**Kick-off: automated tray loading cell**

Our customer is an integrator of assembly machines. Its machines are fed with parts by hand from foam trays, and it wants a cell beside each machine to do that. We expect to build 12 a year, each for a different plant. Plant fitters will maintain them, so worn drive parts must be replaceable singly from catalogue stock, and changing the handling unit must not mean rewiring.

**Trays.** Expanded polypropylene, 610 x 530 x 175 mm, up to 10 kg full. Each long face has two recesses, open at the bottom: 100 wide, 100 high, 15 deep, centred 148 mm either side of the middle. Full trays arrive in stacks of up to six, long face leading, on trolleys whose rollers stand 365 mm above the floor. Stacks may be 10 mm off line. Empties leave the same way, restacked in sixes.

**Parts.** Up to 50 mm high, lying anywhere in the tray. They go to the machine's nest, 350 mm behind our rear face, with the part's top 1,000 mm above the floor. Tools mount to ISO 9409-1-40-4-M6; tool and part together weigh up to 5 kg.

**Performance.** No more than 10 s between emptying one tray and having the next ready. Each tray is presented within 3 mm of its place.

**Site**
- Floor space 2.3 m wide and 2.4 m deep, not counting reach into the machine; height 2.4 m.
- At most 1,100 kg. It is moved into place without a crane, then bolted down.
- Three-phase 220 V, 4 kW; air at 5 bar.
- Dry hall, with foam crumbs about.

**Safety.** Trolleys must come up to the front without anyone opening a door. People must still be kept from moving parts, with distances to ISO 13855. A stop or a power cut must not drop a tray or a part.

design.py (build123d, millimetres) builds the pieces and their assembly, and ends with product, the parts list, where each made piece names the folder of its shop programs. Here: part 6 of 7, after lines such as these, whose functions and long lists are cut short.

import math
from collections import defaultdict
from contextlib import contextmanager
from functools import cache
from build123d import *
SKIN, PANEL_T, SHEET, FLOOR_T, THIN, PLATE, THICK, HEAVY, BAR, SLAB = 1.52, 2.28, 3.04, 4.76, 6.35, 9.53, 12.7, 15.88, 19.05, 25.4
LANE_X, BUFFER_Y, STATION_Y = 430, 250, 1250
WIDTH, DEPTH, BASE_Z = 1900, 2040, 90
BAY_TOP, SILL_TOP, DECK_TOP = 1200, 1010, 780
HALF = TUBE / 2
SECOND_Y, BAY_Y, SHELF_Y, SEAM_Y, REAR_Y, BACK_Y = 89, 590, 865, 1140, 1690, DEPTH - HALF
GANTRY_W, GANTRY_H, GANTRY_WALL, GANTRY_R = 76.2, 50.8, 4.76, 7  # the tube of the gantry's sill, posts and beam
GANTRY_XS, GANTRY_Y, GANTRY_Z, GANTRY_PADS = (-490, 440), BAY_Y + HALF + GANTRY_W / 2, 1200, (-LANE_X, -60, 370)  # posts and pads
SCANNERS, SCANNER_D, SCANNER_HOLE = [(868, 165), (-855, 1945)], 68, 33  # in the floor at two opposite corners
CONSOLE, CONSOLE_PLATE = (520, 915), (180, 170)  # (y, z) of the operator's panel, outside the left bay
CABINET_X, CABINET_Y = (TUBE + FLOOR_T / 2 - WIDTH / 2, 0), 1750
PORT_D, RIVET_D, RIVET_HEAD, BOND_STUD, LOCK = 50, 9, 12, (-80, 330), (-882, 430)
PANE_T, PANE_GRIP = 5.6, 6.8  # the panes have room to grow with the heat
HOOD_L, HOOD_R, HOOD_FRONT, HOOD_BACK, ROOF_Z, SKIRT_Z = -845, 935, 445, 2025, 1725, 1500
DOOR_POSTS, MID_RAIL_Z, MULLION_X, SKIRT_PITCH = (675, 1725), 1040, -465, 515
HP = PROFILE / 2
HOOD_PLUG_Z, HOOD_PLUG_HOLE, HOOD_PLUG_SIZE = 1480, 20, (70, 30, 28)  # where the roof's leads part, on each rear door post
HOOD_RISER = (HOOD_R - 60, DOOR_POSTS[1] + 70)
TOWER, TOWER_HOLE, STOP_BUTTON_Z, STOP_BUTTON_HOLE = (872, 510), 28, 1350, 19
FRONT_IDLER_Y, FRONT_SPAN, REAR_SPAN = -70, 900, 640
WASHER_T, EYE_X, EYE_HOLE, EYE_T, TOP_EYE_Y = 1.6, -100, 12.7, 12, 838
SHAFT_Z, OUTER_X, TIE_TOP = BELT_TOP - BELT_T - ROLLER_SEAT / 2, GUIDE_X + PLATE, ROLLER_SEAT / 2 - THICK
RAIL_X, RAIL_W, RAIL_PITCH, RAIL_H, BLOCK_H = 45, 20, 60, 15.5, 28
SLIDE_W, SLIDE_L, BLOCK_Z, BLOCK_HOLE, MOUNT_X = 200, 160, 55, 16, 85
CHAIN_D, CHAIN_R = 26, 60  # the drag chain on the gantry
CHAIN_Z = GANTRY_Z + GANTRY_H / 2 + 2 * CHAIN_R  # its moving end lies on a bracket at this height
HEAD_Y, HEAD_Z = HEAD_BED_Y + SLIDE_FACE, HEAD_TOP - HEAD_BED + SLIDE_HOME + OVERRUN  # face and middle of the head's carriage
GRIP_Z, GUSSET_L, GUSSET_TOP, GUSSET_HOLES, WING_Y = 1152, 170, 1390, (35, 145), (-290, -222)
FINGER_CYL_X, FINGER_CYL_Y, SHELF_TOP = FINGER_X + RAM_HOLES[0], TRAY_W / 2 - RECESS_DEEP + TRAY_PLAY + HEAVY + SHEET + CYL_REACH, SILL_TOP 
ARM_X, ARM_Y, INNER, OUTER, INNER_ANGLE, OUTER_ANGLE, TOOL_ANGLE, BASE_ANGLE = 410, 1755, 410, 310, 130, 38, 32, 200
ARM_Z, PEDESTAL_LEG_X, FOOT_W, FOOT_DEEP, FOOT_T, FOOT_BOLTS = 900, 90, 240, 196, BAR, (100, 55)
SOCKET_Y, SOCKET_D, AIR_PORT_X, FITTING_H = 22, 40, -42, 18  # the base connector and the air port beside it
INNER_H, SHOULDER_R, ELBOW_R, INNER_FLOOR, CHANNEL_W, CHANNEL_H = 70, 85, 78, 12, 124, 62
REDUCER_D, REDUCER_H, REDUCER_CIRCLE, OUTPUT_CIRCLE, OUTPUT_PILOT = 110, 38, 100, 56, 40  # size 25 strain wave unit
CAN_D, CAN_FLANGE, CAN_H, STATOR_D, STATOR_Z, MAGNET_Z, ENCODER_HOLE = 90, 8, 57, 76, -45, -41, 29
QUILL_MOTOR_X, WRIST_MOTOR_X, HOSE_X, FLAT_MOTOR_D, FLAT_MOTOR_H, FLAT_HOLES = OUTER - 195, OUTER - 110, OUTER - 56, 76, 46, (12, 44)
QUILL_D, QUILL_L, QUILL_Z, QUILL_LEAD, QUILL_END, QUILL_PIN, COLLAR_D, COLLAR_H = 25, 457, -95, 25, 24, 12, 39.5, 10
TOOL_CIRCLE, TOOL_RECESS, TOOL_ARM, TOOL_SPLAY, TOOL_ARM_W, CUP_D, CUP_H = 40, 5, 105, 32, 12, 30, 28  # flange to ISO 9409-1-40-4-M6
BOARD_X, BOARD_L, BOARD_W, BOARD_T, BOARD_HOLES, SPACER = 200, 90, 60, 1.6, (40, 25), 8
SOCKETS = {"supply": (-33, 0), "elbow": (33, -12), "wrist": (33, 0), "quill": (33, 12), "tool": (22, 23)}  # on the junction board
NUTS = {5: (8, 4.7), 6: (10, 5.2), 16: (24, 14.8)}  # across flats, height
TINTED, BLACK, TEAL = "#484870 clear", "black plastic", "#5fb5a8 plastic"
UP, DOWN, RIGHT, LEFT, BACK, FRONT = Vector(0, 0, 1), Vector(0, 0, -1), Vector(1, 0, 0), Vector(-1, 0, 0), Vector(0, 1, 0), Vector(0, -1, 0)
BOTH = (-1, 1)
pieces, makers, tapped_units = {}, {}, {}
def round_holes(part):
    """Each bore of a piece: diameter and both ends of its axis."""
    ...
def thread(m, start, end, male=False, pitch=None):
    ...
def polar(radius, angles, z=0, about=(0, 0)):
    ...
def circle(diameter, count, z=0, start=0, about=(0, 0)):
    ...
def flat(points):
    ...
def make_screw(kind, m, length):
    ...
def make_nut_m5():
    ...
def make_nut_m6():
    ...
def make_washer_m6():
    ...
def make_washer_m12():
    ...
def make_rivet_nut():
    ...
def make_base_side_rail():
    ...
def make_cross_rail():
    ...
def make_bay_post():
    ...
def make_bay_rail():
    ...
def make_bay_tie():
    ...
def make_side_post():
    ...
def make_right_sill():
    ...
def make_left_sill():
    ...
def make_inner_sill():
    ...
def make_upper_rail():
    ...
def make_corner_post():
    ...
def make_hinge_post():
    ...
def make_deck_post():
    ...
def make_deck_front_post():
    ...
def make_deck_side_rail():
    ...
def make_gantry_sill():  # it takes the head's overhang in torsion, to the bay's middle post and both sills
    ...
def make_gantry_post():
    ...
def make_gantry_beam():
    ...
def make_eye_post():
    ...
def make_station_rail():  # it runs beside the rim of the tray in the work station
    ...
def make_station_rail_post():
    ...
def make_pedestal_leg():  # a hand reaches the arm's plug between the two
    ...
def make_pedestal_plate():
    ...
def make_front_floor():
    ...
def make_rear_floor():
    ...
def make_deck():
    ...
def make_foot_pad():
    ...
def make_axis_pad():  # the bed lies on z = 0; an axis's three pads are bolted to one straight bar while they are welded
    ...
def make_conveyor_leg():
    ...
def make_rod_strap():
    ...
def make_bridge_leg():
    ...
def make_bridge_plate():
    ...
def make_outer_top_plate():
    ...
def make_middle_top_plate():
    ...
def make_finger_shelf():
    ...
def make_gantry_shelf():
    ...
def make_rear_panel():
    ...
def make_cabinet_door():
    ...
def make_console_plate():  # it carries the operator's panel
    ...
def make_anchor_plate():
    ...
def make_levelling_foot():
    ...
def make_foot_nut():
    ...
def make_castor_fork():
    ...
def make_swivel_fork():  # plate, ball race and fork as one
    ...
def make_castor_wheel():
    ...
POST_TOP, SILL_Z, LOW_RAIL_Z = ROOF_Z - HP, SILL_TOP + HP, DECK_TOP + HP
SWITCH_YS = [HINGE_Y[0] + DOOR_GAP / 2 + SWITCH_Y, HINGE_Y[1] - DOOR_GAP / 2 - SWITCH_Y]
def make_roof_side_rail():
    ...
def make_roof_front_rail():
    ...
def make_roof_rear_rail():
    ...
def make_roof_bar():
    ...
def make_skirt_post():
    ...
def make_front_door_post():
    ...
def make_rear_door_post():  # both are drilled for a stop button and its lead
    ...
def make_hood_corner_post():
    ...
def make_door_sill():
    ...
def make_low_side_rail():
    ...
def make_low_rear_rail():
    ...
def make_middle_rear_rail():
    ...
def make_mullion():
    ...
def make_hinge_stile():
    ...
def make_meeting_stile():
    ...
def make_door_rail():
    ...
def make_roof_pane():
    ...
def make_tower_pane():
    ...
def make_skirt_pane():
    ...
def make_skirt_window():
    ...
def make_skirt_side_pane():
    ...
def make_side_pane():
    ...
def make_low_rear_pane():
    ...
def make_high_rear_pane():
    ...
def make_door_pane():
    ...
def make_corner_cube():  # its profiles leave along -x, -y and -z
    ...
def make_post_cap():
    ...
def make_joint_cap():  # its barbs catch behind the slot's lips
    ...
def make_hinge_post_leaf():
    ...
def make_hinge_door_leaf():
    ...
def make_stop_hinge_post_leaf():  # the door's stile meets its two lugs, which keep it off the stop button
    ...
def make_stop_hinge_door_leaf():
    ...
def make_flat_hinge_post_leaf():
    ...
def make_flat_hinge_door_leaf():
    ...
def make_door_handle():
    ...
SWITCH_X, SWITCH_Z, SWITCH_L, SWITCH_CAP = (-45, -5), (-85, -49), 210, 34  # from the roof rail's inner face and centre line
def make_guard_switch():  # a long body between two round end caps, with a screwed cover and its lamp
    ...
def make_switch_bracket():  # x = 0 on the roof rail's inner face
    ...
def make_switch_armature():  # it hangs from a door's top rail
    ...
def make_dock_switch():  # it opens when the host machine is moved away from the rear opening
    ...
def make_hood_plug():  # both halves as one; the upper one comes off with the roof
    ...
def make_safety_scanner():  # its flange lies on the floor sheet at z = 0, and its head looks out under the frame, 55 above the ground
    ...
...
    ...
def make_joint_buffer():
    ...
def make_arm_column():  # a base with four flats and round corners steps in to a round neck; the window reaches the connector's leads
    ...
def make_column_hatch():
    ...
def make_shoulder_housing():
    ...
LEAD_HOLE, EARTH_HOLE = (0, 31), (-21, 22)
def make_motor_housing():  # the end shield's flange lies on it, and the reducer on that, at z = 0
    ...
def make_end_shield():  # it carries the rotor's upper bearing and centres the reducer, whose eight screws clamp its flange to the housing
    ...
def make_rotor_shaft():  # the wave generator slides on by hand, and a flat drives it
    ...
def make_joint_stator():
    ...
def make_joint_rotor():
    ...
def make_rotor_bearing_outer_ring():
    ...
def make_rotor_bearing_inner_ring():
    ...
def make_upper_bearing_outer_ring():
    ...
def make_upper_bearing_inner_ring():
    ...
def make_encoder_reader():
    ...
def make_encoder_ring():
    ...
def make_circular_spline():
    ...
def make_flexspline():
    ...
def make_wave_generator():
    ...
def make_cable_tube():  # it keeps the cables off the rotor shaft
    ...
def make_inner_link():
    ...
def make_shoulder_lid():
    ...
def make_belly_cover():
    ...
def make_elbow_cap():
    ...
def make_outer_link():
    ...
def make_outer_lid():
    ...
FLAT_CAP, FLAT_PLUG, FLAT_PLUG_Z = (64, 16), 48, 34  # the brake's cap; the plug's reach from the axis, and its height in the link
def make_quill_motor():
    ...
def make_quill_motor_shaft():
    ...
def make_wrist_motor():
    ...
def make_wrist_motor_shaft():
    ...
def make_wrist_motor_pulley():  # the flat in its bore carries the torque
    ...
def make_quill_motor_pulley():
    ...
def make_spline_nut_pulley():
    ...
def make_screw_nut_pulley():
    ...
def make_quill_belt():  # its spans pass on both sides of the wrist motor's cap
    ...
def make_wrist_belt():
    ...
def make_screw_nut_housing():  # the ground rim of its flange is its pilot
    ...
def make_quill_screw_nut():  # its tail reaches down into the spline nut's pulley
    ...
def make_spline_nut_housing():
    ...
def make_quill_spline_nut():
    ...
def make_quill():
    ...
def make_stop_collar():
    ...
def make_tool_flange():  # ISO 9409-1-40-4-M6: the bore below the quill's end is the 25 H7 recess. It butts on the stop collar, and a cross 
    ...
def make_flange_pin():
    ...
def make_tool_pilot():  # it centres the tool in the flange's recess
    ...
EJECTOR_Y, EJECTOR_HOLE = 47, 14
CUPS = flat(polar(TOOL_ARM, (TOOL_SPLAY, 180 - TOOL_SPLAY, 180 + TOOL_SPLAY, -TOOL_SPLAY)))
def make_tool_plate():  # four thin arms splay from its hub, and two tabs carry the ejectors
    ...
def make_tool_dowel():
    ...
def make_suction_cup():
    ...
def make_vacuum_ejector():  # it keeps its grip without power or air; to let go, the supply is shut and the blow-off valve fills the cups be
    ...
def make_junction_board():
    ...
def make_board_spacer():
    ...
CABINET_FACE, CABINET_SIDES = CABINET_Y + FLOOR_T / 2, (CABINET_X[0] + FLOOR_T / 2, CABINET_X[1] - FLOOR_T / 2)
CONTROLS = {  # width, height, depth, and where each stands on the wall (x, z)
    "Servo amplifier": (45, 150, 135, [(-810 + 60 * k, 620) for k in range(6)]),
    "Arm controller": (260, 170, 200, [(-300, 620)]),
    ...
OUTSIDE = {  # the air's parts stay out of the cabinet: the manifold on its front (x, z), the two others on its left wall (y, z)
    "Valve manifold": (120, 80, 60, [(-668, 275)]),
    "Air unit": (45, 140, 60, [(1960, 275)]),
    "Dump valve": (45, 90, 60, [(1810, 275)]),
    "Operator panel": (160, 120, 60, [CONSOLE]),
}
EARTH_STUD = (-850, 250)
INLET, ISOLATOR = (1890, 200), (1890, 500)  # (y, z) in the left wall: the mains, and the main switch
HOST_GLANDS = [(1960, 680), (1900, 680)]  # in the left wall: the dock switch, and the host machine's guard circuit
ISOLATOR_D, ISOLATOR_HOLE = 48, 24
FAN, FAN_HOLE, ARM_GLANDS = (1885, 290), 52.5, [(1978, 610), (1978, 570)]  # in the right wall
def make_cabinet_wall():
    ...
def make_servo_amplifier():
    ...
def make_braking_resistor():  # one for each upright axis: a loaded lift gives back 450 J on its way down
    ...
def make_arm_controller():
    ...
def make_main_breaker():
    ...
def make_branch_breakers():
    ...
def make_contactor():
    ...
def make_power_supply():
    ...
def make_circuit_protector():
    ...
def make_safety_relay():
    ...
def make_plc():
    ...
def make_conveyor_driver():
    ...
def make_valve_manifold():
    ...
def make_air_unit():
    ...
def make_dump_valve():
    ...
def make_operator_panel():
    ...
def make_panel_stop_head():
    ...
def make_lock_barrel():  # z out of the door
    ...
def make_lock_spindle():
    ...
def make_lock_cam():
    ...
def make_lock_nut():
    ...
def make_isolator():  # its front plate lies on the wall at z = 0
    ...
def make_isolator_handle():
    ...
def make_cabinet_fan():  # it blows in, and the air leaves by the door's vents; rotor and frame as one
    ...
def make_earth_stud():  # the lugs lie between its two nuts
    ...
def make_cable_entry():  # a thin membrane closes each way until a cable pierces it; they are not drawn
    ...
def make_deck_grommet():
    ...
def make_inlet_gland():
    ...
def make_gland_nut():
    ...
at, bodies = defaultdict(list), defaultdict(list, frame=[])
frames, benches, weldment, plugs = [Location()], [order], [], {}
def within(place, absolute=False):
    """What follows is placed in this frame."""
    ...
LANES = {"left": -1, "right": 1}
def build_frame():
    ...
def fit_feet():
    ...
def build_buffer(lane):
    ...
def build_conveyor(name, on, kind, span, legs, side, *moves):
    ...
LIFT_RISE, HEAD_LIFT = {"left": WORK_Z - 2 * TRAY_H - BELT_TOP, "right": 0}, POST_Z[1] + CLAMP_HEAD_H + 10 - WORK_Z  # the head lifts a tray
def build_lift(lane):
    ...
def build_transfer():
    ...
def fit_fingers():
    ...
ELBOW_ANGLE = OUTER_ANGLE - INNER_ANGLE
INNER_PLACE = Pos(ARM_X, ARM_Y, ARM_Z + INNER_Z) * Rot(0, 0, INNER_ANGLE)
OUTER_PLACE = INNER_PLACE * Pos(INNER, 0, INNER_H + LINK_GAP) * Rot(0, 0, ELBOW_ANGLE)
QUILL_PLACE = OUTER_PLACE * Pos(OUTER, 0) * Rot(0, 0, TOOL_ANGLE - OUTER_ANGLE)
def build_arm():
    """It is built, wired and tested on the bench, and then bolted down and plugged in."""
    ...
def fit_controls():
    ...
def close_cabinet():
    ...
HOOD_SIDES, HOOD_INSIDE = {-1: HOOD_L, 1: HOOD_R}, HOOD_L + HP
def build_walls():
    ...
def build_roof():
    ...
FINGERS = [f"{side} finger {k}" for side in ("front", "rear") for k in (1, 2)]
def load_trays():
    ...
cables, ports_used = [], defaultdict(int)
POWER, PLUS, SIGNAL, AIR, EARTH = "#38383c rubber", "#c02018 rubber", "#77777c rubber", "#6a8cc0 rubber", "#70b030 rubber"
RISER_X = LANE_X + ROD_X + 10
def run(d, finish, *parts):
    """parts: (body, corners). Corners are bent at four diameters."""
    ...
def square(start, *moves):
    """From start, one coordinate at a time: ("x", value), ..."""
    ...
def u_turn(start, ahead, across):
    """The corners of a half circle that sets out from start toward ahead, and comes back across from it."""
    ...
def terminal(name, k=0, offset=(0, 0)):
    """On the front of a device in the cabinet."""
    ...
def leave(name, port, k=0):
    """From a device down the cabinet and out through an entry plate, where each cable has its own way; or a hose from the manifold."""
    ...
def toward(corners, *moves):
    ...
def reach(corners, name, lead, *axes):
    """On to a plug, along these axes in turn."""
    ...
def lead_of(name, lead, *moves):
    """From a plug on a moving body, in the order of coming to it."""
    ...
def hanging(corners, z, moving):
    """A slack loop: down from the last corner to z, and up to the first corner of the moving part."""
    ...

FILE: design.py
def wire_cabinet():
    def link(d, finish, a, b, y):
        run(d, finish, ("frame", square(a, ("y", CABINET_FACE + y), ("x", b.X), ("z", b.Z), ("y", b.Y))))

    (mains_y, inlet_z), amplifiers = INLET, range(len(CONTROLS["Servo amplifier"][3]))
    outside, switch_x, breaker = -WIDTH / 2 - 60, CABINET_SIDES[0] + 38, terminal("Main breaker", 0, (0, -25))
    run(11, POWER, ("frame", square((outside, mains_y, inlet_z), ("x", switch_x + 12), ("z", ISOLATOR[1] - 110)) + square((switch_x, mains_y, ISOLATOR[1] - 60), ("z", ISOLATOR[1] - ISOLATOR_D / 2))))
    run(8, POWER, ("frame", square((switch_x, mains_y + ISOLATOR_D / 2, ISOLATOR[1]), ("y", mains_y + 70), ("x", breaker.X), ("z", breaker.Z), ("y", breaker.Y))))
    stud = Vector(EARTH_STUD[0], CABINET_FACE + 2 * NUTS[6][1], EARTH_STUD[1])
    run(4, EARTH, ("frame", square((switch_x - 20, mains_y, ISOLATOR[1] - ISOLATOR_D / 2), ("z", stud.Z + 40), ("y", stud.Y + 50), ("x", stud.X), ("z", stud.Z), ("y", stud.Y + 4.8))))
    on_door = "cabinet door", square((BOND_STUD[0], DEPTH - 45, BOND_STUD[1] - 40), ("z", BOND_STUD[1]), ("y", DEPTH + PANEL_T - 20))
    fixed = square(stud + Vector(3, 2, 0), ("x", stud.X + 35), ("y", stud.Y + 60), ("z", 140), ("y", DEPTH - 90), ("x", BOND_STUD[0] + 40), ("z", BOND_STUD[1]), ("y", DEPTH - 45))
    run(4, EARTH, ("frame", fixed + hanging(fixed, 175, on_door)), on_door)
    # Mains
    link(8, POWER, terminal("Main breaker", 0, (0, 25)), terminal("Contactor", 0, (0, 25)), 145)
    link(8, POWER, terminal("Contactor", 0, (0, -25)), terminal("Contactor", 1, (0, -25)), 145)
    link(8, POWER, terminal("Main breaker", 0, (15, 5)), terminal("Power supply", 0, (-30, 45)), 205)
    link(8, POWER, terminal("Contactor", 1, (0, 25)), terminal("Branch breakers", 0, (-108, -25)), 145)
    link(8, POWER, terminal("Branch breakers", 0, (108, 25)), terminal("Arm controller", 0, (-100, 40)), 240)
    for k in amplifiers:
        link(6, POWER, terminal("Branch breakers", 0, (36 * k - 108, 25)), terminal("Servo amplifier", k, (0, 62)), 175 + 7 * k)
    for n, k in enumerate((0, 1, 2, 3, 5)):  # the buffers, the lifts and the head
        link(5, POWER, terminal("Servo amplifier", k, (0, -62)), terminal("Braking resistor", n, (0, 40)), 208 + 6 * n)
    # 24 V: the controls all the time, the conveyors and the valves through two contactors
    link(10, POWER, terminal("Power supply", 0, (10, -30)), terminal("Circuit protector", 0, (0, -30)), 200)
    for k, (name, offset, y) in enumerate((("Safety relay", (0, 35), 150), ("PLC", (-50, 35), 156), ("Arm controller", (-60, -60), 230), ("Servo amplifier", (-12, 44), 168))):
        link(5, POWER, terminal("Circuit protector", 0, (-12 + 8 * k, 35)), terminal(name, 0, offset), y)
    link(8, POWER, terminal("Circuit protector", 0, (0, 15)), terminal("Contactor", 2, (0, 15)), 160)
    link(8, POWER, terminal("Contactor", 2, (0, -25)), terminal("Contactor", 3, (0, -25)), 145)
    link(8, POWER, terminal("Contactor", 3, (0, 25)), terminal("Conveyor driver", 0, (0, 35)), 145)
    link(4, POWER, terminal("Contactor", 3, (12, 10)), terminal("PLC", 0, (-30, 35)), 135)
    for s, finish in zip(BOTH, (POWER, PLUS)):
        run(2, finish, ("frame", square(terminal("Circuit protector", 0, (10 + 2 * s, -12)), ("y", FAN[0] + 10 + 2 * s), ("z", FAN[1]), ("x", CABINET_SIDES[1] - 25))))
    # The stop circuit, and the commands
    for k in range(len(CONTROLS["Contactor"][3])):
        link(4, SIGNAL, terminal("Safety relay", 0, (8 * k - 12, 20)), terminal("Contactor", k, (-12, -5)), 160 + 5 * k)
    for k, (name, offset, y) in enumerate((("PLC", (-60, 10), 145), ("Arm controller", (-40, -60), 225), ("Servo amplifier", (12, 28), 162))):
        link(4, SIGNAL, terminal("Safety relay", 0, (8 * k - 8, 10)), terminal(name, -1, offset), y)
    for k, (name, offset, y) in enumerate((("Servo amplifier", (12, 12), 170), ("Arm controller", (80, -60), 230), ("Conveyor driver", (0, 10), 125))):
        link(5, SIGNAL, terminal("PLC", 0, (30 + 10 * k, 10)), terminal(name, -1, offset), y)
    for k in amplifiers[1:]:  # from each amplifier to the next: 24 V, safe torque off, EtherCAT
        for d, finish, z in ((5, POWER, 44), (4, SIGNAL, 28), (5, SIGNAL, 12)):
            link(d, finish, terminal("Servo amplifier", k - 1, (12, z)), terminal("Servo amplifier", k, (-12, z)), 170)
    wall_x, (console_y, console_z) = CABINET_SIDES[0] - FLOOR_T - 30, CONSOLE
    for n, name in enumerate(("Safety relay", "PLC")):
        run(6, SIGNAL, ("frame", toward(leave(name, 0), ("x", 12 - RISER_X - 8 * n), ("y", BAY_Y + 100), ("x", -WIDTH / 2 - 15), ("y", console_y + 30 + 10 * n), ("z", console_z - OUTSIDE["Operator panel"][1] / 2))))
    (manifold_x, air_z), (unit_y, _), (dump_y, _) = (OUTSIDE[name][3][0] for name in ("Valve manifold", "Air unit", "Dump valve"))
    run(5, SIGNAL, ("frame", toward(leave("PLC", 0), ("x", manifold_x + 40), ("y", CABINET_Y - 30), ("z", air_z - 40))))
    run(5, SIGNAL, ("frame", toward(leave("Safety relay", 0), ("x", -860), ("y", CABINET_Y - 22), ("x", wall_x), ("y", dump_y), ("z", air_z - 45))))
    run(4, SIGNAL, ("frame", toward(leave("PLC", 1), ("z", air_z - 90), ("x", wall_x - 15), ("y", unit_y - 12), ("z", air_z - 70))))  # the pressure switch
    # The scanners, the dock switch, and the host machine's guard circuit
    run(6, SIGNAL, ("frame", reach(toward(leave("Safety relay", 3), ("y", REAR_Y - 65), ("x", 730), ("y", BAY_Y + 45)), ("scanner", 0), 60, "z", "x", "y")))
    run(6, SIGNAL, ("frame", reach(square(terminal("Safety relay", 0, (-24, -35)), ("y", SCANNERS[1][1] - 20)), ("scanner", 1), 50, "x", "z", "y")))
    dock, host = (square(terminal("Safety relay", 0, (24, 35 - 10 * n)), ("y", CABINET_FACE + 242), ("x", switch_x), ("z", z - 10 * n), ("y", y), ("z", z), ("x", outside + 40)) for n, (y, z) in enumerate(HOST_GLANDS))
    run(7, SIGNAL, ("frame", reach(dock, "dock switch", 60, "y", "z", "x")))
    run(7, SIGNAL, ("frame", toward(host, ("z", inlet_z + 40))))
    # Air
    run(10, AIR, ("frame", square((outside, unit_y, air_z - 130), ("x", wall_x), ("z", air_z - 70))))
    run(8, AIR, ("frame", square((wall_x, unit_y - 22.5, air_z), ("y", dump_y + 22.5))))
    run(8, AIR, ("frame", square((wall_x, dump_y - 22.5, air_z), ("y", CABINET_Y - 22), ("x", manifold_x - 60))))
    # To the arm's foot: its air is taken ahead of the dump valve
    plug_y, plug_z = ARM_Y + SOCKET_Y, ARM_Z + PLUG_END
    behind = square((wall_x, unit_y, air_z + 70), ("z", air_z + 120), ("y", CABINET_Y - 22), ("x", 150))
    run(6, AIR, ("frame", behind + square((280, ARM_Y, air_z + 120), ("x", ARM_X + AIR_PORT_X), ("z", ARM_Z - FITTING_H))))
    for (y, z), d, finish, s in zip(ARM_GLANDS, (11, 9), (POWER, SIGNAL), BOTH):
        run(d, finish, ("frame", square(terminal("Arm controller", 0, (100, z - CONTROLS["Arm controller"][3][0][1])), ("y", y), ("x", ARM_X + 7 * s), ("y", plug_y + 3), ("z", plug_z))))


def wire_lanes():
    for k, (lane, s) in enumerate(LANES.items()):
        port, x, lift = 1 + 2 * k, s * LANE_X, f"{lane} lift"
        floor = lambda name, index=0, port=port: toward(leave(name, port, index), ("y", REAR_Y - 90 - 8 * ports_used[port]))
        run(7, POWER, ("frame", reach(toward(floor("Servo amplifier", k), ("x", x + 110)), f"{lane} buffer motor", 60, "y", "x")))
        run(7, POWER, ("frame", reach(toward(floor("Servo amplifier", 2 + k), ("x", s * 700), ("y", STATION_Y + s * 210)), lift + " motor", 63, "x", "z")))
        for n in range(3):
            run(4, SIGNAL, ("frame", reach(toward(floor("PLC"), ("x", s * 720)), (lift + " limit", n), 20 + 3 * n, "y", "x", "z")))
        for n in range(2):
            run(4, SIGNAL, ("frame", reach(toward(floor("PLC", 0, 2), ("x", s * (60 + 6 * n)), ("y", BAY_Y - HALF - 8)), (f"{lane} stack eye", n), 24, "z", "x", "y")))
        run(6, POWER, ("frame", reach(floor("Conveyor driver"), f"{lane} front conveyor", 40, "x", "y", "z")))
        run(4, SIGNAL, ("frame", reach(toward(floor("PLC"), ("x", x + EYE_X - 50)), f"{lane} front conveyor eye", 34, "y", "z")))
        under, loop_x = SHAFT_Z + LIFT_RISE[lane] + MOTOR_Y, ARM_X + 26 if s > 0 else -210  # tied to the deck's front post, or to the cabinet
        for n, (d, finish, device, name) in enumerate(((6, POWER, "Conveyor driver", f"{lane} rear conveyor"), (4, SIGNAL, "PLC", f"{lane} rear conveyor eye"))):
            fixed = toward(floor(device), ("x", loop_x + 8 * n), ("y", CABINET_Y - 10), ("z", 630), ("y", REAR_Y))
            moving = lead_of(name, 40, ("z", under), ("x", loop_x + 8 * n), ("y", REAR_Y - 75))
            run(d, finish, ("frame", fixed + hanging(fixed, under - 20 - LIFT_RISE[lane] / 2, moving)), moving)
        for side, t in ((f"{lane} buffer", 1), (f"{lane} buffer twin", -1)):
            for d, finish, name, start in ((6, AIR, side + " clamp", floor("Valve manifold", 0, 2)), (5, SIGNAL, side + " clamp switches", floor("PLC"))):
                rear, front = (plugs[name, n][1] for n in ((1, 0) if t > 0 else (0, 1)))
                fixed = toward(start, ("x", s * 740 if s == t else rear.X), ("y", BAY_Y + 60), ("x", rear.X), ("z", SILL_TOP - GANTRY_H - 12), ("y", BAY_Y - 28))
                body, corners = lead_of((name, 1 if t > 0 else 0), 38, ("y", BAY_Y - 74))
                run(d, finish, ("frame", fixed), (body, hanging(fixed, 720, (body, corners)) + corners))
                run(4, finish, (body, square(rear + FRONT * 12, ("z", rear.Z + 25), ("y", front.Y), ("z", front.Z))))
    for name in FINGERS:
        for finish, device, end, x in ((AIR, "Valve manifold", name, 30), (SIGNAL, "PLC", name + " switches", 24)):
            port = plugs[end, 0][1]
            side = LANE_X + math.copysign(FINGER_CYL_X + 60, port.X - LANE_X)
            run(4, finish, ("frame", toward(leave(device, 2), ("x", x), ("y", port.Y), ("z", SHELF_TOP - 14), ("x", side), ("z", port.Z + 25), ("x", port.X), ("z", port.Z))))


def wire_transfer():
    def riser(name, index=0, z=SILL_TOP + 50, port=0):
        ports_used["riser"] += 1
        return toward(leave(name, port, index), ("x", 20 - RISER_X), ("y", SHELF_Y - 50 - 8 * ports_used["riser"]), ("z", z))

    low, high, chain_end = GANTRY_Z + GANTRY_H / 2 + CHAIN_D / 2, CHAIN_Z + CHAIN_D / 2, RAIL_X - LANE_X

    def chain(y):
        """From the gantry's middle round to the bracket on the head's column."""
        return [Vector(40, y, low), *u_turn((-LANE_X - 70, y, low), LEFT, UP * 2 * CHAIN_R)]

    def through_chain(y, *device):
        beside = toward(riser(*device), ("z", low), ("y", GANTRY_Y - 28), ("x", 110), ("y", y))
        return "frame", beside + chain(y)

    run(CHAIN_D, BLACK, ("frame", chain(GANTRY_Y)), ("transfer", [(chain_end, GANTRY_Y, high)]))
    for lane in LANES:
        run(4, SIGNAL, ("frame", reach(riser("PLC", z=SILL_TOP + SHEET + EYE_T / 2, port=2), f"{lane} top eye", 30, "x")))
    run(7, POWER, ("frame", reach(riser("Servo amplifier", 4, SILL_TOP + SHEET + 4), "transfer motor", 35, "x", "y", "z")))
    for n in range(3):
        run(4, SIGNAL, ("frame", reach(riser("PLC", z=SILL_TOP + SHEET + 12), ("transfer limit", n), 20, "x", "y", "z")))
    run(7, POWER, through_chain(GANTRY_Y - 6, "Servo amplifier", 5), lead_of("head motor", 45, ("y", GANTRY_Y - 6), ("x", chain_end + 45), ("z", high), ("x", chain_end)))
    for n in range(3):
        y = GANTRY_Y + 4 * n
        run(4, SIGNAL, through_chain(y, "PLC"), lead_of(("head limit", n), 25 + 5 * n, ("z", high), ("y", y), ("x", chain_end)))
    for k, (finish, device, name) in enumerate(((AIR, "Valve manifold", "jaw"), (SIGNAL, "PLC", "jaw switches"), (SIGNAL, "PLC", "fill sensor"))):
        x, y = -LANE_X - SLIDE_W / 2 - 20 - 6 * k, GANTRY_Y + 8 - 5 * k
        carried = square((chain_end, y, high), ("x", chain_end + 35), ("z", high + 60), ("x", x), ("y", HEAD_Y - 50))
        to_bracket = [("y", STATION_Y + WING_Y[1] + 50)] if name == "fill sensor" else []
        moving = lead_of((name, 0), 22, *to_bracket, ("x", x), ("z", HEAD_Z - 20), ("y", HEAD_Y + 75), ("z", HEAD_Z + 50), ("y", HEAD_Y + 15))
        run(4, finish, through_chain(y, device), ("transfer", carried + hanging(carried, HEAD_Z + 25, moving)), moving)


def wire_arm():
    def on(place, *points):
        return [(place * Pos(p)).position for p in points]

    def column(offset, air=False):
        """From the base socket, or the air fitting, up to the shoulder's motor."""
        x, y = ARM_X + offset[0], ARM_Y + offset[1]
        start = (ARM_X + AIR_PORT_X, ARM_Y, ARM_Z + COLUMN_Z + FITTING_H) if air else (x, y + SOCKET_Y, ARM_Z + SOCKET_TOP)
        return square(start, ("z", ARM_Z + 60)) + square((x, y, ARM_Z + 120), ("z", ARM_Z + INNER_Z - REDUCER_H - 90))

    def hollow(k):
        """Five places side by side in a cable tube."""
        return flat(circle(9, 5))[k]

    def shoulder(k, air=False):
        (x, y), ((u, v, _),) = hollow(k), polar(4.5, [72 * k + INNER_ANGLE])
        return ("frame", column((u, v), air)), ("shoulder", on(INNER_PLACE, (x, y, 32), (90, y, 32)))

    def elbow(k):
        (x, y), ((u, v, _),) = hollow(k), polar(4.5, [72 * k - ELBOW_ANGLE])
        return ("shoulder", on(INNER_PLACE, (INNER - 90, y, 8), (INNER - 53, y, 8), (INNER - 53, y, -46), (INNER + x, y, -46), (INNER + x, y, 0))), ("elbow", on(OUTER_PLACE, (u, v, 34)))

    def socket(name):
        x, y = SOCKETS[name]
        return "shoulder", on(INNER_PLACE, (BOARD_X + x, -y, CHANNEL_H - SPACER - BOARD_T), (BOARD_X + x, -y, 20))

    seat = ARM_Z + INNER_Z - REDUCER_H
    run(5, POWER, ("frame", [*column((0, 14))[:-1], (ARM_X, ARM_Y + 14, seat - 160), *square((ARM_X, ARM_Y + LEAD_HOLE[1], seat - 110), ("z", seat + STATOR_Z))]))
    run(4, SIGNAL, ("frame", [*column((0, -14))[:-1], (ARM_X, ARM_Y - 14, seat - 160), *square((ARM_X, ARM_Y - 23, seat - 110), ("z", seat - CAN_H - 9))]))
    under = ELBOW_SEAT + CAN_FLANGE
    run(5, POWER, *shoulder(0), ("shoulder", on(INNER_PLACE, (INNER - 90, 25, 8), (INNER - 47, 25, 8), (INNER - 47, 25, -42), (INNER, LEAD_HOLE[1], -42), (INNER, LEAD_HOLE[1], under + STATOR_Z))))
    run(5, SIGNAL, *shoulder(1), ("shoulder", [*on(INNER_PLACE, (BOARD_X + SOCKETS["supply"][0], 0, 32)), socket("supply")[1][0]]))
    run(4, SIGNAL, socket("elbow"), ("shoulder", on(INNER_PLACE, (INNER - 90, -23, 8), (INNER - 48, -23, 8), (INNER - 48, -23, -42), (INNER, -23, -42), (INNER, -23, under - CAN_H - 9))))
    to_quill = lambda y: ("elbow", on(OUTER_PLACE, (25, y, FLAT_PLUG_Z), (QUILL_MOTOR_X - FLAT_PLUG, y, FLAT_PLUG_Z)))
    to_wrist = lambda z: ("elbow", on(OUTER_PLACE, (45, 44, z), (WRIST_MOTOR_X - 8, 44, z)))
    run(4, POWER, *shoulder(2), *elbow(0), to_quill(3))
    run(4, POWER, *shoulder(3), *elbow(1), to_wrist(FLAT_PLUG_Z))
    run(3, SIGNAL, socket("quill"), *elbow(4), to_quill(-3))
    run(3, SIGNAL, socket("wrist"), *elbow(2), to_wrist(FLAT_PLUG_Z + 6))
    run(2.5, EARTH, ("frame", on(Pos(ARM_X, ARM_Y, seat), (*LEAD_HOLE, -90), (*EARTH_HOLE, -90), (*EARTH_HOLE, -CAN_H - 2))))  # the stator cables' earth cores
    run(2.5, EARTH, ("shoulder", on(INNER_PLACE * Pos(INNER, 0), (*LEAD_HOLE, -36), (*EARTH_HOLE, -36), (*EARTH_HOLE, under - CAN_H - 2))))

    def to_tool(x, z, radius):
        """Out of the link, and down a self-recoiling coil of seven and a half turns round the quill: a turn of the wrist changes its radius by about an eighth."""
        coil = [polar(radius / math.cos(math.pi / 8), [112.5 - 45 * k], -20 - 0.8 * k, (OUTER, 0))[0] for k in range(60)]
        return "elbow", on(OUTER_PLACE, (45, -45, z), (WRIST_MOTOR_X + 25, -44, z), (HOSE_X + x, -25, z), (HOSE_X + x, 0, z), (HOSE_X + x, 0, -18), *coil)

    tool = QUILL_PLACE * Pos(0, 0, QUILL_Z - TOOL_RECESS)
    for d, finish, offset, radius, way in ((4, AIR, 4, 47, [*shoulder(4, air=True), *elbow(3), to_tool(-2, 34, 47)]), (3, SIGNAL, -4, 43, [socket("tool"), *elbow(3), to_tool(2, 40, 43)])):
        y = EJECTOR_Y + offset
        run(d, finish, *way, ("quill", on(tool, (radius, -28, 28), (radius, -y, 8), (21, -y, 8))))
        run(d, finish, ("quill", on(tool, (-21, -y, 8), (-radius, -y, 8), (-radius, y, 8), (-21, y, 8))))
    for x, y in CUPS:
        s = math.copysign(1, x)
        run(4, AIR, ("quill", on(tool, (s * 21, y, 19), (s * 42, y, 19), (s * 62, y, 30), (x, y, 30), (x, y, 12 - THIN))))


def wire_hood():
    def plugged(below, *above):
        """A lead of the roof, which parts at its side's plug."""
        low, high = [HOOD_PLUG_Z + t * HOOD_PLUG_SIZE[0] / 2 for t in BOTH]
        run(5, SIGNAL, ("frame", toward(below, ("z", low))))
        run(5, SIGNAL, ("frame", square((below[-1].X, below[-1].Y, high), *above)))
    for s, x in HOOD_SIDES.items():
        def riser(name, n):
            """On the right through the deck; on the left in front of it, so that the cabinet's roof stays closed."""
            u, v, wall = HOOD_RISER[0] + 6 * (n % 2) - 3, HOOD_RISER[1] + 6 * (n // 2) - 3, x - s * (HP + 4 + 6 * n)
            below = toward(leave(name, 0), ("x", wall), ("y", REAR_Y)) if s < 0 else toward(leave(name, 2), ("x", u - 60), ("y", v), ("x", u))
            return toward(below, ("z", DECK_TOP + 60), ("x", wall), ("y", DOOR_POSTS[1]))

        for n, y in enumerate(SWITCH_YS[::-1]):
            plugged(riser("Safety relay", n), ("z", POST_TOP - 12 + 6 * n), ("x", x - s * (HP + 30 + 6 * n)), ("y", y + 60), ("z", ROOF_Z + SWITCH_Z[1]))
    run(5, SIGNAL, ("frame", toward(riser("Safety relay", 2), ("z", STOP_BUTTON_Z), ("x", HOOD_R + HP))))
    plugged(riser("PLC", 3), ("z", POST_TOP - 4), ("x", TOWER[0]), ("y", TOWER[1]), ("z", ROOF_Z + PANE_T / 2))


def build_cell():
    build_frame()
    fit_feet()
    fit_controls()
    for lane, s in LANES.items():
        build_buffer(lane)
        with within(Pos(s * LANE_X, FRONT_IDLER_Y, SHAFT_Z)):
            build_conveyor(f"{lane} front conveyor", "frame", "Front", FRONT_SPAN, FRONT_LEGS, 1, UP * 100, LEFT * 20, FRONT * 1100)
    for lane in reversed(LANES):
        build_lift(lane)
    fit_fingers()
    build_transfer()
    build_walls()
    build_arm()
    close_cabinet()
    build_roof()
    load_trays()
    wire_cabinet()
    wire_lanes()
    wire_transfer()
    wire_arm()
    wire_hood()
    list_threads()

def list_threads():
    for name, sizes in tapped_units.items():
        pieces[name]["threads"] = [thread(int(d), a, b) for d, a, b in round_holes(makers[name]()) if d in sizes]


if __name__ == "__main__":
    build_cell()
    assembly = Compound(children=[
        *[place * make_nut_m5() for place in at["Nut M5"]],  # Nut M5
        *[place * make_nut_m6() for place in at["Nut M6"]],  # Nut M6
        *[place * make_washer_m6() for place in at["Washer M6"]],  # Washer M6
        *[place * make_washer_m12() for place in at["Washer M12"]],  # Washer M12
        *[place * make_rivet_nut() for place in at["Rivet nut"]],  # Rivet nut
        *[place * make_base_side_rail() for place in at["Base side rail"]],  # Base side rail
        *[place * make_cross_rail() for place in at["Cross rail"]],  # Cross rail
        *[place * make_bay_post() for place in at["Bay post"]],  # Bay post
        *[place * make_bay_rail() for place in at["Bay rail"]],  # Bay rail
        *[place * make_bay_tie() for place in at["Bay tie"]],  # Bay tie
        *[place * make_side_post() for place in at["Side post"]],  # Side post
        at["Right sill"][0] * make_right_sill(),  # Right sill-1
        at["Left sill"][0] * make_left_sill(),  # Left sill-1
        at["Inner sill"][0] * make_inner_sill(),  # Inner sill-1
        at["Upper rail"][0] * make_upper_rail(),  # Upper rail-1
        at["Corner post"][0] * make_corner_post(),  # Corner post-1
        at["Hinge post"][0] * make_hinge_post(),  # Hinge post-1
        *[place * make_deck_post() for place in at["Deck post"]],  # Deck post
        at["Deck front post"][0] * make_deck_front_post(),  # Deck front post-1
        *[place * make_deck_side_rail() for place in at["Deck side rail"]],  # Deck side rail
        at["Gantry sill"][0] * make_gantry_sill(),  # Gantry sill-1
        *[place * make_gantry_post() for place in at["Gantry post"]],  # Gantry post
        at["Gantry beam"][0] * make_gantry_beam(),  # Gantry beam-1
        *[place * make_eye_post() for place in at["Eye post"]],  # Eye post
        at["Station rail"][0] * make_station_rail(),  # Station rail-1
        *[place * make_station_rail_post() for place in at["Station rail post"]],  # Station rail post
        *[place * make_pedestal_leg() for place in at["Pedestal leg"]],  # Pedestal leg
        at["Pedestal plate"][0] * make_pedestal_plate(),  # Pedestal plate-1
        at["Front floor"][0] * make_front_floor(),  # Front floor-1
        at["Rear floor"][0] * make_rear_floor(),  # Rear floor-1
        at["Deck"][0] * make_deck(),  # Deck-1
        *[place * make_foot_pad() for place in at["Foot pad"]],  # Foot pad
        *[place * make_axis_pad() for place in at["Axis pad"]],  # Axis pad
        *[place * make_conveyor_leg() for place in at["Conveyor leg"]],  # Conveyor leg
        *[place * make_rod_strap() for place in at["Rod strap"]],  # Rod strap
        *[place * make_bridge_leg() for place in at["Bridge leg"]],  # Bridge leg
        *[place * make_bridge_plate() for place in at["Bridge plate"]],  # Bridge plate
        *[place * make_outer_top_plate() for place in at["Outer top plate"]],  # Outer top plate
        at["Middle top plate"][0] * make_middle_top_plate(),  # Middle top plate-1
        *[place * make_finger_shelf() for place in at["Finger shelf"]],  # Finger shelf
        at["Gantry shelf"][0] * make_gantry_shelf(),  # Gantry shelf-1
        at["Rear panel"][0] * make_rear_panel(),  # Rear panel-1
        at["Cabinet door"][0] * make_cabinet_door(),  # Cabinet door-1
        at["Console plate"][0] * make_console_plate(),  # Console plate-1
        *[place * make_anchor_plate() for place in at["Anchor plate"]],  # Anchor plate
        *[place * make_levelling_foot() for place in at["Levelling foot"]],  # Levelling foot
        *[place * make_foot_nut() for place in at["Foot nut"]],  # Foot nut
        *[place * make_castor_fork() for place in at["Castor fork"]],  # Castor fork
        *[place * make_castor_wheel() for place in at["Castor wheel"]],  # Castor wheel
        *[place * make_swivel_fork() for place in at["Swivel fork"]],  # Swivel fork
        *[place * make_castor_wheel() for place in at["Swivel wheel"]],  # Swivel wheel
        *[place * make_roof_side_rail() for place in at["Roof side rail"]],  # Roof side rail
        at["Roof front rail"][0] * make_roof_front_rail(),  # Roof front rail-1
        at["Roof rear rail"][0] * make_roof_rear_rail(),  # Roof rear rail-1
        *[place * make_roof_bar() for place in at["Roof bar"]],  # Roof bar
        *[place * make_skirt_post() for place in at["Skirt post"]],  # Skirt post
        *[place * make_front_door_post() for place in at["Front door post"]],  # Front door post
        *[place * make_rear_door_post() for place in at["Rear door post"]],  # Rear door post
        *[place * make_hood_corner_post() for place in at["Hood corner post"]],  # Hood corner post
        *[place * make_door_sill() for place in at["Door sill"]],  # Door sill
        *[place * make_low_side_rail() for place in at["Low side rail"]],  # Low side rail
        at["Low rear rail"][0] * make_low_rear_rail(),  # Low rear rail-1
        at["Middle rear rail"][0] * make_middle_rear_rail(),  # Middle rear rail-1
        at["Mullion"][0] * make_mullion(),  # Mullion-1
        *[place * make_hinge_stile() for place in at["Hinge stile"]],  # Hinge stile
        *[place * make_meeting_stile() for place in at["Meeting stile"]],  # Meeting stile
        *[place * make_door_rail() for place in at["Door rail"]],  # Door rail
        *[place * make_roof_pane() for place in at["Roof pane"]],  # Roof pane
        at["Tower pane"][0] * make_tower_pane(),  # Tower pane-1
        *[place * make_skirt_pane() for place in at["Skirt pane"]],  # Skirt pane
        *[place * make_skirt_window() for place in at["Skirt window"]],  # Skirt window
        *[place * make_skirt_side_pane() for place in at["Skirt side pane"]],  # Skirt side pane
        *[place * make_side_pane() for place in at["Side pane"]],  # Side pane
        at["Low rear pane"][0] * make_low_rear_pane(),  # Low rear pane-1
        at["High rear pane"][0] * make_high_rear_pane(),  # High rear pane-1
        *[place * make_door_pane() for place in at["Door pane"]],  # Door pane
        *[place * make_corner_cube() for place in at["Corner cube"]],  # Corner cube
        *[place * make_post_cap() for place in at["Post cap"]],  # Post cap
        *[place * make_joint_cap() for place in at["Joint cap"]],  # Joint cap
        *[place * make_hinge_post_leaf() for place in at["Hinge post leaf"]],  # Hinge post leaf
        *[place * make_hinge_door_leaf() for place in at["Hinge door leaf"]],  # Hinge door leaf
        *[place * make_stop_hinge_post_leaf() for place in at["Stop hinge post leaf"]],  # Stop hinge post leaf
        *[place * make_stop_hinge_door_leaf() for place in at["Stop hinge door leaf"]],  # Stop hinge door leaf
        *[place * make_flat_hinge_post_leaf() for place in at["Flat hinge post leaf"]],  # Flat hinge post leaf
        *[place * make_flat_hinge_door_leaf() for place in at["Flat hinge door leaf"]],  # Flat hinge door leaf
        *[place * make_door_handle() for place in at["Door handle"]],  # Door handle
        *[place * make_guard_switch() for place in at["Guard switch"]],  # Guard switch
        *[place * make_switch_bracket() for place in at["Switch bracket"]],  # Switch bracket
        *[place * make_switch_armature() for place in at["Switch armature"]],  # Switch armature
        at["Dock switch"][0] * make_dock_switch(),  # Dock switch-1
        *[place * make_hood_plug() for place in at["Hood plug"]],  # Hood plug
        *[place * make_safety_scanner() for place in at["Safety scanner"]],  # Safety scanner
        at["Tower body"][0] * make_tower_body(),  # Tower body-1
        at["Red lamp"][0] * make_lamp(),  # Red lamp-1
        at["Amber lamp"][0] * make_lamp(),  # Amber lamp-1
        at["Green lamp"][0] * make_lamp(),  # Green lamp-1
        at["Stop button body"][0] * make_stop_button_body(),  # Stop button body-1
        at["Stop button head"][0] * make_stop_button_head(),  # Stop button head-1
        *[place * make_tray() for place in at["Tray"]],  # Tray
        *[place * make_front_conveyor_side() for place in at["Front conveyor side"]],  # Front conveyor side
        *[place * make_rear_conveyor_side() for place in at["Rear conveyor side"]],  # Rear conveyor side
        *[place * make_front_strand_cheek() for place in at["Front strand cheek"]],  # Front strand cheek
        *[place * make_rear_strand_cheek() for place in at["Rear strand cheek"]],  # Rear strand cheek
        *[place * make_front_guide_strip() for place in at["Front guide strip"]],  # Front guide strip
        *[place * make_rear_guide_strip() for place in at["Rear guide strip"]],  # Rear guide strip
        *[place * make_conveyor_tie() for place in at["Conveyor tie"]],  # Conveyor tie
        *[place * make_front_belt_bed() for place in at["Front belt bed"]],  # Front belt bed
        *[place * make_rear_belt_bed() for place in at["Rear belt bed"]],  # Rear belt bed
        *[place * make_drive_shaft() for place in at["Drive shaft"]],  # Drive shaft
        *[place * make_idler_axle() for place in at["Idler axle"]],  # Idler axle
        *[place * make_idler_roller() for place in at["Idler roller"]],  # Idler roller
        *[place * make_conveyor_roller() for place in at["Conveyor roller"]],  # Conveyor roller
        *[place * make_roller_lagging() for place in at["Roller lagging"]],  # Roller lagging
        *[place * make_front_conveyor_belt() for place in at["Front conveyor belt"]],  # Front conveyor belt
        *[place * make_rear_conveyor_belt() for place in at["Rear conveyor belt"]],  # Rear conveyor belt
        *[place * make_bearing_flange() for place in at["Bearing flange"]],  # Bearing flange
        *[place * make_flange_bearing_ring() for place in at["Flange bearing ring"]],  # Flange bearing ring
        *[place * make_gearmotor_case() for place in at["Gearmotor case"]],  # Gearmotor case
        *[place * make_gearmotor_sleeve() for place in at["Gearmotor sleeve"]],  # Gearmotor sleeve
        *[place * make_stack_stop() for place in at["Stack stop"]],  # Stack stop
        *[place * make_wide_washer() for place in at["Wide washer"]],  # Wide washer
        *[place * make_photo_eye() for place in at["Photo-eye"]],  # Photo-eye
        *[place * make_servo_motor() for place in at["Servo motor"]],  # Servo motor
        *[place * make_motor_key() for place in at["Motor key"]],  # Motor key
        *[place * make_screw_key() for place in at["Screw key"]],  # Screw key
        *[place * make_servo_shaft() for place in at["Servo shaft"]],  # Servo shaft
        *[place * make_motor_pulley() for place in at["Motor pulley"]],  # Motor pulley
        *[place * make_screw_pulley() for place in at["Screw pulley"]],  # Screw pulley
        *[place * make_twin_pulley() for place in at["Twin pulley"]],  # Twin pulley
        *[place * make_buffer_pulley() for place in at["Buffer pulley"]],  # Buffer pulley
        *[place * make_support_housing() for place in at["Support housing"]],  # Support housing
        *[place * make_support_rings() for place in at["Support rings"]],  # Support rings
        *[place * make_lift_ball_screw() for place in at["Lift ball screw"]],  # Lift ball screw
        at["Cross ball screw"][0] * make_cross_ball_screw(),  # Cross ball screw-1
        at["Head ball screw"][0] * make_head_ball_screw(),  # Head ball screw-1
        *[place * make_buffer_ball_screw() for place in at["Buffer ball screw"]],  # Buffer ball screw
        *[place * make_circlip() for place in at["Circlip"]],  # Circlip
        at["Cross ball nut"][0] * make_ball_nut(),  # Cross ball nut-1
        *[place * make_ball_nut() for place in at["Ball nut"]],  # Ball nut
        *[place * make_bumper() for place in at["Bumper"]],  # Bumper
        *[place * make_cylinder_body() for place in at["Cylinder body"]],  # Cylinder body
        *[place * make_cylinder_ram() for place in at["Cylinder ram"]],  # Cylinder ram
        *[place * make_clamp_cylinder_body() for place in at["Clamp cylinder body"]],  # Clamp cylinder body
        *[place * make_clamp_cylinder_ram() for place in at["Clamp cylinder ram"]],  # Clamp cylinder ram
        *[place * make_tray_ledge() for place in at["Tray ledge"]],  # Tray ledge
        *[place * make_guide_rod() for place in at["Guide rod"]],  # Guide rod
        *[place * make_rod_holder() for place in at["Rod holder"]],  # Rod holder
        *[place * make_ball_bushing() for place in at["Ball bushing"]],  # Ball bushing
        *[place * make_buffer_carriage() for place in at["Buffer carriage"]],  # Buffer carriage
        *[place * make_nut_plate() for place in at["Nut plate"]],  # Nut plate
        *[place * make_thrust_washer() for place in at["Thrust washer"]],  # Thrust washer
        *[place * make_shoulder_screw() for place in at["Shoulder screw, thread lock"]],  # Shoulder screw, thread lock
        *[place * make_clamp_bar() for place in at["Clamp bar"]],  # Clamp bar
        *[place * make_clamp_pad() for place in at["Clamp pad"]],  # Clamp pad
        *[place * make_stop_post() for place in at["Stop post"]],  # Stop post
        *[place * make_motor_stand() for place in at["Motor stand"]],  # Motor stand
        *[place * make_buffer_belt() for place in at["Buffer belt"]],  # Buffer belt
        *[place * make_lift_bed() for place in at["Lift bed"]],  # Lift bed
        *[place * make_lift_cover() for place in at["Lift cover"]],  # Lift cover
        *[place * make_magnet_arm() for place in at["Magnet arm"]],  # Magnet arm
        at["Cross bed"][0] * make_cross_bed(),  # Cross bed-1
        at["Head bed"][0] * make_head_bed(),  # Head bed-1
        *[place * make_lift_lid() for place in at["Lift lid"]],  # Lift lid
        at["Cross lid"][0] * make_cross_lid(),  # Cross lid-1
        at["Head lid"][0] * make_head_lid(),  # Head lid-1
        *[place * make_lift_rail() for place in at["Lift rail"]],  # Lift rail
        *[place * make_cross_guide_rail() for place in at["Cross guide rail"]],  # Cross guide rail
        *[place * make_head_rail() for place in at["Head rail"]],  # Head rail
        *[place * make_guide_block() for place in at["Guide block"]],  # Guide block
        *[place * make_drive_end_plate() for place in at["Drive end plate"]],  # Drive end plate
        at["Cross end plate"][0] * make_cross_end_plate(),  # Cross end plate-1
        *[place * make_idle_end_plate() for place in at["Idle end plate"]],  # Idle end plate
        *[place * make_end_bearing_outer_ring() for place in at["End bearing outer ring"]],  # End bearing outer ring
        *[place * make_end_bearing_inner_ring() for place in at["End bearing inner ring"]],  # End bearing inner ring
        *[place * make_carriage_plate() for place in at["Carriage plate"]],  # Carriage plate
        *[place * make_nut_bracket() for place in at["Nut bracket"]],  # Nut bracket
        at["Cross belt"][0] * make_axis_belt(),  # Cross belt-1
        *[place * make_axis_belt() for place in at["Axis belt"]],  # Axis belt
        *[place * make_belt_cover() for place in at["Belt cover"]],  # Belt cover
        at["Cross belt cover"][0] * make_cross_belt_cover(),  # Cross belt cover-1
        at["End hood"][0] * make_end_hood(),  # End hood-1
        *[place * make_limit_sensor() for place in at["Limit sensor"]],  # Limit sensor
        *[place * make_switch_magnet() for place in at["Switch magnet"]],  # Switch magnet
        *[place * make_fork_arm() for place in at["Fork arm"]],  # Fork arm
        *[place * make_column_riser() for place in at["Column riser"]],  # Column riser
        at["Column plate"][0] * make_column_plate(),  # Column plate-1
        *[place * make_head_gusset() for place in at["Head gusset"]],  # Head gusset
        at["Head bridge"][0] * make_head_bridge(),  # Head bridge-1
        *[place * make_tray_fork() for place in at["Tray fork"]],  # Tray fork
        at["Head beam"][0] * make_head_beam(),  # Head beam-1
        at["Fill sensor"][0] * make_fill_sensor(),  # Fill sensor-1
        at["Chain bracket"][0] * make_chain_bracket(),  # Chain bracket-1
        at["Tray jaw"][0] * make_tray_jaw(),  # Tray jaw-1
        *[place * make_tray_finger() for place in at["Tray finger"]],  # Tray finger
        *[place * make_hold_down() for place in at["Hold-down"]],  # Hold-down
        *[place * make_clamp_post() for place in at["Clamp post"]],  # Clamp post
        *[place * make_clamp_head() for place in at["Clamp head"]],  # Clamp head
        *[place * make_datum_block() for place in at["Datum block"]],  # Datum block
        at["Arm foot"][0] * make_arm_foot(),  # Arm foot-1
        *[place * make_foot_dowel() for place in at["Foot dowel"]],  # Foot dowel
        at["Base socket"][0] * make_base_socket(),  # Base socket-1
        at["Socket nut"][0] * make_socket_nut(),  # Socket nut-1
        at["Base plug"][0] * make_base_plug(),  # Base plug-1
        at["Supply fitting"][0] * make_supply_fitting(),  # Supply fitting-1
        at["Arm fitting"][0] * make_arm_fitting(),  # Arm fitting-1
        *[place * make_joint_buffer() for place in at["Joint buffer"]],  # Joint buffer
        at["Arm column"][0] * make_arm_column(),  # Arm column-1
        at["Column hatch"][0] * make_column_hatch(),  # Column hatch-1
        at["Shoulder housing"][0] * make_shoulder_housing(),  # Shoulder housing-1
        *[place * make_motor_housing() for place in at["Motor housing"]],  # Motor housing
        *[place * make_end_shield() for place in at["End shield"]],  # End shield
        *[place * make_rotor_shaft() for place in at["Rotor shaft"]],  # Rotor shaft
        *[place * make_joint_stator() for place in at["Joint stator"]],  # Joint stator
        *[place * make_joint_rotor() for place in at["Joint rotor"]],  # Joint rotor
        *[place * make_rotor_bearing_outer_ring() for place in at["Rotor bearing outer ring"]],  # Rotor bearing outer ring
        *[place * make_rotor_bearing_inner_ring() for place in at["Rotor bearing inner ring"]],  # Rotor bearing inner ring
        *[place * make_upper_bearing_outer_ring() for place in at["Upper bearing outer ring"]],  # Upper bearing outer ring
        *[place * make_upper_bearing_inner_ring() for place in at["Upper bearing inner ring"]],  # Upper bearing inner ring
        *[place * make_encoder_reader() for place in at["Encoder reader"]],  # Encoder reader
        *[place * make_encoder_ring() for place in at["Encoder ring"]],  # Encoder ring
        at["Elbow circular spline"][0] * make_circular_spline(),  # Elbow circular spline-1
        at["Shoulder circular spline"][0] * make_circular_spline(),  # Shoulder circular spline-1
        at["Elbow flexspline"][0] * make_flexspline(),  # Elbow flexspline-1
        at["Shoulder flexspline"][0] * make_flexspline(),  # Shoulder flexspline-1
        at["Elbow wave generator"][0] * make_wave_generator(),  # Elbow wave generator-1
        at["Shoulder wave generator"][0] * make_wave_generator(),  # Shoulder wave generator-1
        *[place * make_cable_tube() for place in at["Cable tube"]],  # Cable tube
        at["Inner link"][0] * make_inner_link(),  # Inner link-1
        at["Shoulder lid"][0] * make_shoulder_lid(),  # Shoulder lid-1
        at["Belly cover"][0] * make_belly_cover(),  # Belly cover-1
        at["Elbow cap"][0] * make_elbow_cap(),  # Elbow cap-1
        at["Outer link"][0] * make_outer_link(),  # Outer link-1
        at["Outer lid"][0] * make_outer_lid(),  # Outer lid-1
        at["Quill motor"][0] * make_quill_motor(),  # Quill motor-1
        at["Quill motor shaft"][0] * make_quill_motor_shaft(),  # Quill motor shaft-1
        at["Wrist motor"][0] * make_wrist_motor(),  # Wrist motor-1
        at["Wrist motor shaft"][0] * make_wrist_motor_shaft(),  # Wrist motor shaft-1
        at["Wrist motor pulley"][0] * make_wrist_motor_pulley(),  # Wrist motor pulley-1
        at["Quill motor pulley"][0] * make_quill_motor_pulley(),  # Quill motor pulley-1
        at["Spline nut pulley"][0] * make_spline_nut_pulley(),  # Spline nut pulley-1
        at["Screw nut pulley"][0] * make_screw_nut_pulley(),  # Screw nut pulley-1
        at["Quill belt"][0] * make_quill_belt(),  # Quill belt-1
        at["Wrist belt"][0] * make_wrist_belt(),  # Wrist belt-1
        at["Screw nut housing"][0] * make_screw_nut_housing(),  # Screw nut housing-1
        at["Quill screw nut"][0] * make_quill_screw_nut(),  # Quill screw nut-1
        at["Spline nut housing"][0] * make_spline_nut_housing(),  # Spline nut housing-1
        at["Quill spline nut"][0] * make_quill_spline_nut(),  # Quill spline nut-1
        at["Quill"][0] * make_quill(),  # Quill-1
        *[place * make_stop_collar() for place in at["Stop collar"]],  # Stop collar
        at["Tool flange"][0] * make_tool_flange(),  # Tool flange-1
        at["Flange pin"][0] * make_flange_pin(),  # Flange pin-1
        at["Tool pilot"][0] * make_tool_pilot(),  # Tool pilot-1
        at["Tool plate"][0] * make_tool_plate(),  # Tool plate-1
        at["Tool dowel"][0] * make_tool_dowel(),  # Tool dowel-1
        *[place * make_suction_cup() for place in at["Suction cup"]],  # Suction cup
        *[place * make_vacuum_ejector() for place in at["Vacuum ejector"]],  # Vacuum ejector
        at["Junction board"][0] * make_junction_board(),  # Junction board-1
        *[place * make_board_spacer() for place in at["Board spacer"]],  # Board spacer
        at["Cabinet wall"][0] * make_cabinet_wall(),  # Cabinet wall-1
        *[place * make_servo_amplifier() for place in at["Servo amplifier"]],  # Servo amplifier
        *[place * make_braking_resistor() for place in at["Braking resistor"]],  # Braking resistor
        at["Arm controller"][0] * make_arm_controller(),  # Arm controller-1
        at["Main breaker"][0] * make_main_breaker(),  # Main breaker-1
        at["Branch breakers"][0] * make_branch_breakers(),  # Branch breakers-1
        *[place * make_contactor() for place in at["Contactor"]],  # Contactor
        at["Power supply"][0] * make_power_supply(),  # Power supply-1
        at["Circuit protector"][0] * make_circuit_protector(),  # Circuit protector-1
        at["Safety relay"][0] * make_safety_relay(),  # Safety relay-1
        at["PLC"][0] * make_plc(),  # PLC-1
        at["Conveyor driver"][0] * make_conveyor_driver(),  # Conveyor driver-1
        at["Valve manifold"][0] * make_valve_manifold(),  # Valve manifold-1
        at["Air unit"][0] * make_air_unit(),  # Air unit-1
        at["Dump valve"][0] * make_dump_valve(),  # Dump valve-1
        at["Operator panel"][0] * make_operator_panel(),  # Operator panel-1
        at["Panel stop head"][0] * make_panel_stop_head(),  # Panel stop head-1
        at["Lock barrel"][0] * make_lock_barrel(),  # Lock barrel-1
        at["Lock spindle"][0] * make_lock_spindle(),  # Lock spindle-1
        at["Lock cam"][0] * make_lock_cam(),  # Lock cam-1
        at["Lock nut"][0] * make_lock_nut(),  # Lock nut-1
        at["Isolator"][0] * make_isolator(),  # Isolator-1
        at["Isolator handle"][0] * make_isolator_handle(),  # Isolator handle-1
        at["Cabinet fan"][0] * make_cabinet_fan(),  # Cabinet fan-1
        *[place * make_earth_stud() for place in at["Earth stud"]],  # Earth stud
        *[place * make_cable_entry() for place in at["Cable entry"]],  # Cable entry
        at["Deck grommet"][0] * make_deck_grommet(),  # Deck grommet-1
        *[place * make_inlet_gland() for place in at["Inlet gland"]],  # Inlet gland
        *[place * make_gland_nut() for place in at["Gland nut"]],  # Gland nut
        *[place * make_screw("Button", 4, 8) for place in at["Button screw M4x8"]],  # Button screw M4x8
        *[place * make_screw("Button", 4, 10) for place in at["Button screw M4x10"]],  # Button screw M4x10
        *[place * make_screw("Button", 4, 12) for place in at["Button screw M4x12"]],  # Button screw M4x12
        *[place * make_screw("Button", 4, 25) for place in at["Button screw M4x25"]],  # Button screw M4x25
        *[place * make_screw("Button", 5, 16) for place in at["Button screw M5x16"]],  # Button screw M5x16
        *[place * make_screw("Button", 5, 20) for place in at["Button screw M5x20"]],  # Button screw M5x20
        *[place * make_screw("Button", 6, 16) for place in at["Button screw M6x16, thread lock"]],  # Button screw M6x16, thread lock
        *[place * make_screw("Button", 6, 20) for place in at["Button screw M6x20, thread lock"]],  # Button screw M6x20, thread lock
        *[place * make_screw("Button", 6, 30) for place in at["Button screw M6x30, thread lock"]],  # Button screw M6x30, thread lock
        *[place * make_screw("Button", 6, 35) for place in at["Button screw M6x35, thread lock"]],  # Button screw M6x35, thread lock
        *[place * make_screw("Cap", 3, 6) for place in at["Cap screw M3x6, thread lock"]],  # Cap screw M3x6, thread lock
        *[place * make_screw("Cap", 3, 10) for place in at["Cap screw M3x10, thread lock"]],  # Cap screw M3x10, thread lock
        *[place * make_screw("Cap", 3, 16) for place in at["Cap screw M3x16, thread lock"]],  # Cap screw M3x16, thread lock
        *[place * make_screw("Cap", 4, 8) for place in at["Cap screw M4x8, thread lock"]],  # Cap screw M4x8, thread lock
        *[place * make_screw("Cap", 4, 10) for place in at["Cap screw M4x10, thread lock"]],  # Cap screw M4x10, thread lock
        *[place * make_screw("Cap", 4, 12) for place in at["Cap screw M4x12, thread lock"]],  # Cap screw M4x12, thread lock
        *[place * make_screw("Cap", 4, 16) for place in at["Cap screw M4x16, nylon patch"]],  # Cap screw M4x16, nylon patch
        *[place * make_screw("Cap", 4, 30) for place in at["Cap screw M4x30, thread lock"]],  # Cap screw M4x30, thread lock
        *[place * make_screw("Cap", 4, 35) for place in at["Cap screw M4x35, thread lock"]],  # Cap screw M4x35, thread lock
        *[place * make_screw("Cap", 4, 40) for place in at["Cap screw M4x40, nylon patch"]],  # Cap screw M4x40, nylon patch
        *[place * make_screw("Cap", 5, 14) for place in at["Cap screw M5x14, thread lock"]],  # Cap screw M5x14, thread lock
        *[place * make_screw("Cap", 5, 16) for place in at["Cap screw M5x16, thread lock"]],  # Cap screw M5x16, thread lock
        *[place * make_screw("Cap", 5, 20) for place in at["Cap screw M5x20, thread lock"]],  # Cap screw M5x20, thread lock
        *[place * make_screw("Cap", 5, 25) for place in at["Cap screw M5x25, nylon patch"]],  # Cap screw M5x25, nylon patch
        *[place * make_screw("Cap", 5, 25) for place in at["Cap screw M5x25, thread lock"]],  # Cap screw M5x25, thread lock
        *[place * make_screw("Cap", 5, 30) for place in at["Cap screw M5x30, thread lock"]],  # Cap screw M5x30, thread lock
        *[place * make_screw("Cap", 5, 35) for place in at["Cap screw M5x35, thread lock"]],  # Cap screw M5x35, thread lock
        *[place * make_screw("Cap", 5, 40) for place in at["Cap screw M5x40, thread lock"]],  # Cap screw M5x40, thread lock
        *[place * make_screw("Cap", 5, 55) for place in at["Cap screw M5x55, thread lock"]],  # Cap screw M5x55, thread lock
        *[place * make_screw("Cap", 6, 16) for place in at["Cap screw M6x16, thread lock"]],  # Cap screw M6x16, thread lock
        *[place * make_screw("Cap", 6, 20) for place in at["Cap screw M6x20, thread lock"]],  # Cap screw M6x20, thread lock
        *[place * make_screw("Cap", 6, 25) for place in at["Cap screw M6x25, thread lock"]],  # Cap screw M6x25, thread lock
        *[place * make_screw("Cap", 6, 30) for place in at["Cap screw M6x30, thread lock"]],  # Cap screw M6x30, thread lock
        *[place * make_screw("Cap", 6, 35) for place in at["Cap screw M6x35, thread lock"]],  # Cap screw M6x35, thread lock

        *[place * make_screw("Cap", 6, 40) for place in at["Cap screw M6x40, thread lock"]],  # Cap screw M6x40, thread lock
        *[place * make_screw("Cap", 6, 55) for place in at["Cap screw M6x55, thread lock"]],  # Cap screw M6x55, thread lock
        at["Cap screw M8x20, thread lock"][0] * make_screw("Cap", 8, 20),  # Cap screw M8x20, thread lock-1
        *[place * make_screw("Cap", 8, 25) for place in at["Cap screw M8x25, thread lock"]],  # Cap screw M8x25, thread lock
        at["Cap screw M10x20, thread lock"][0] * make_screw("Cap", 10, 20),  # Cap screw M10x20, thread lock-1
        *[place * make_screw("Cap", 12, 35) for place in at["Cap screw M12x35, thread lock"]],  # Cap screw M12x35, thread lock
        *[place * make_screw("Countersunk", 5, 12) for place in at["Countersunk screw M5x12, thread lock"]],  # Countersunk screw M5x12, thread lock
        *[place * make_screw("Countersunk", 5, 25) for place in at["Countersunk screw M5x25, thread lock"]],  # Countersunk screw M5x25, thread lock
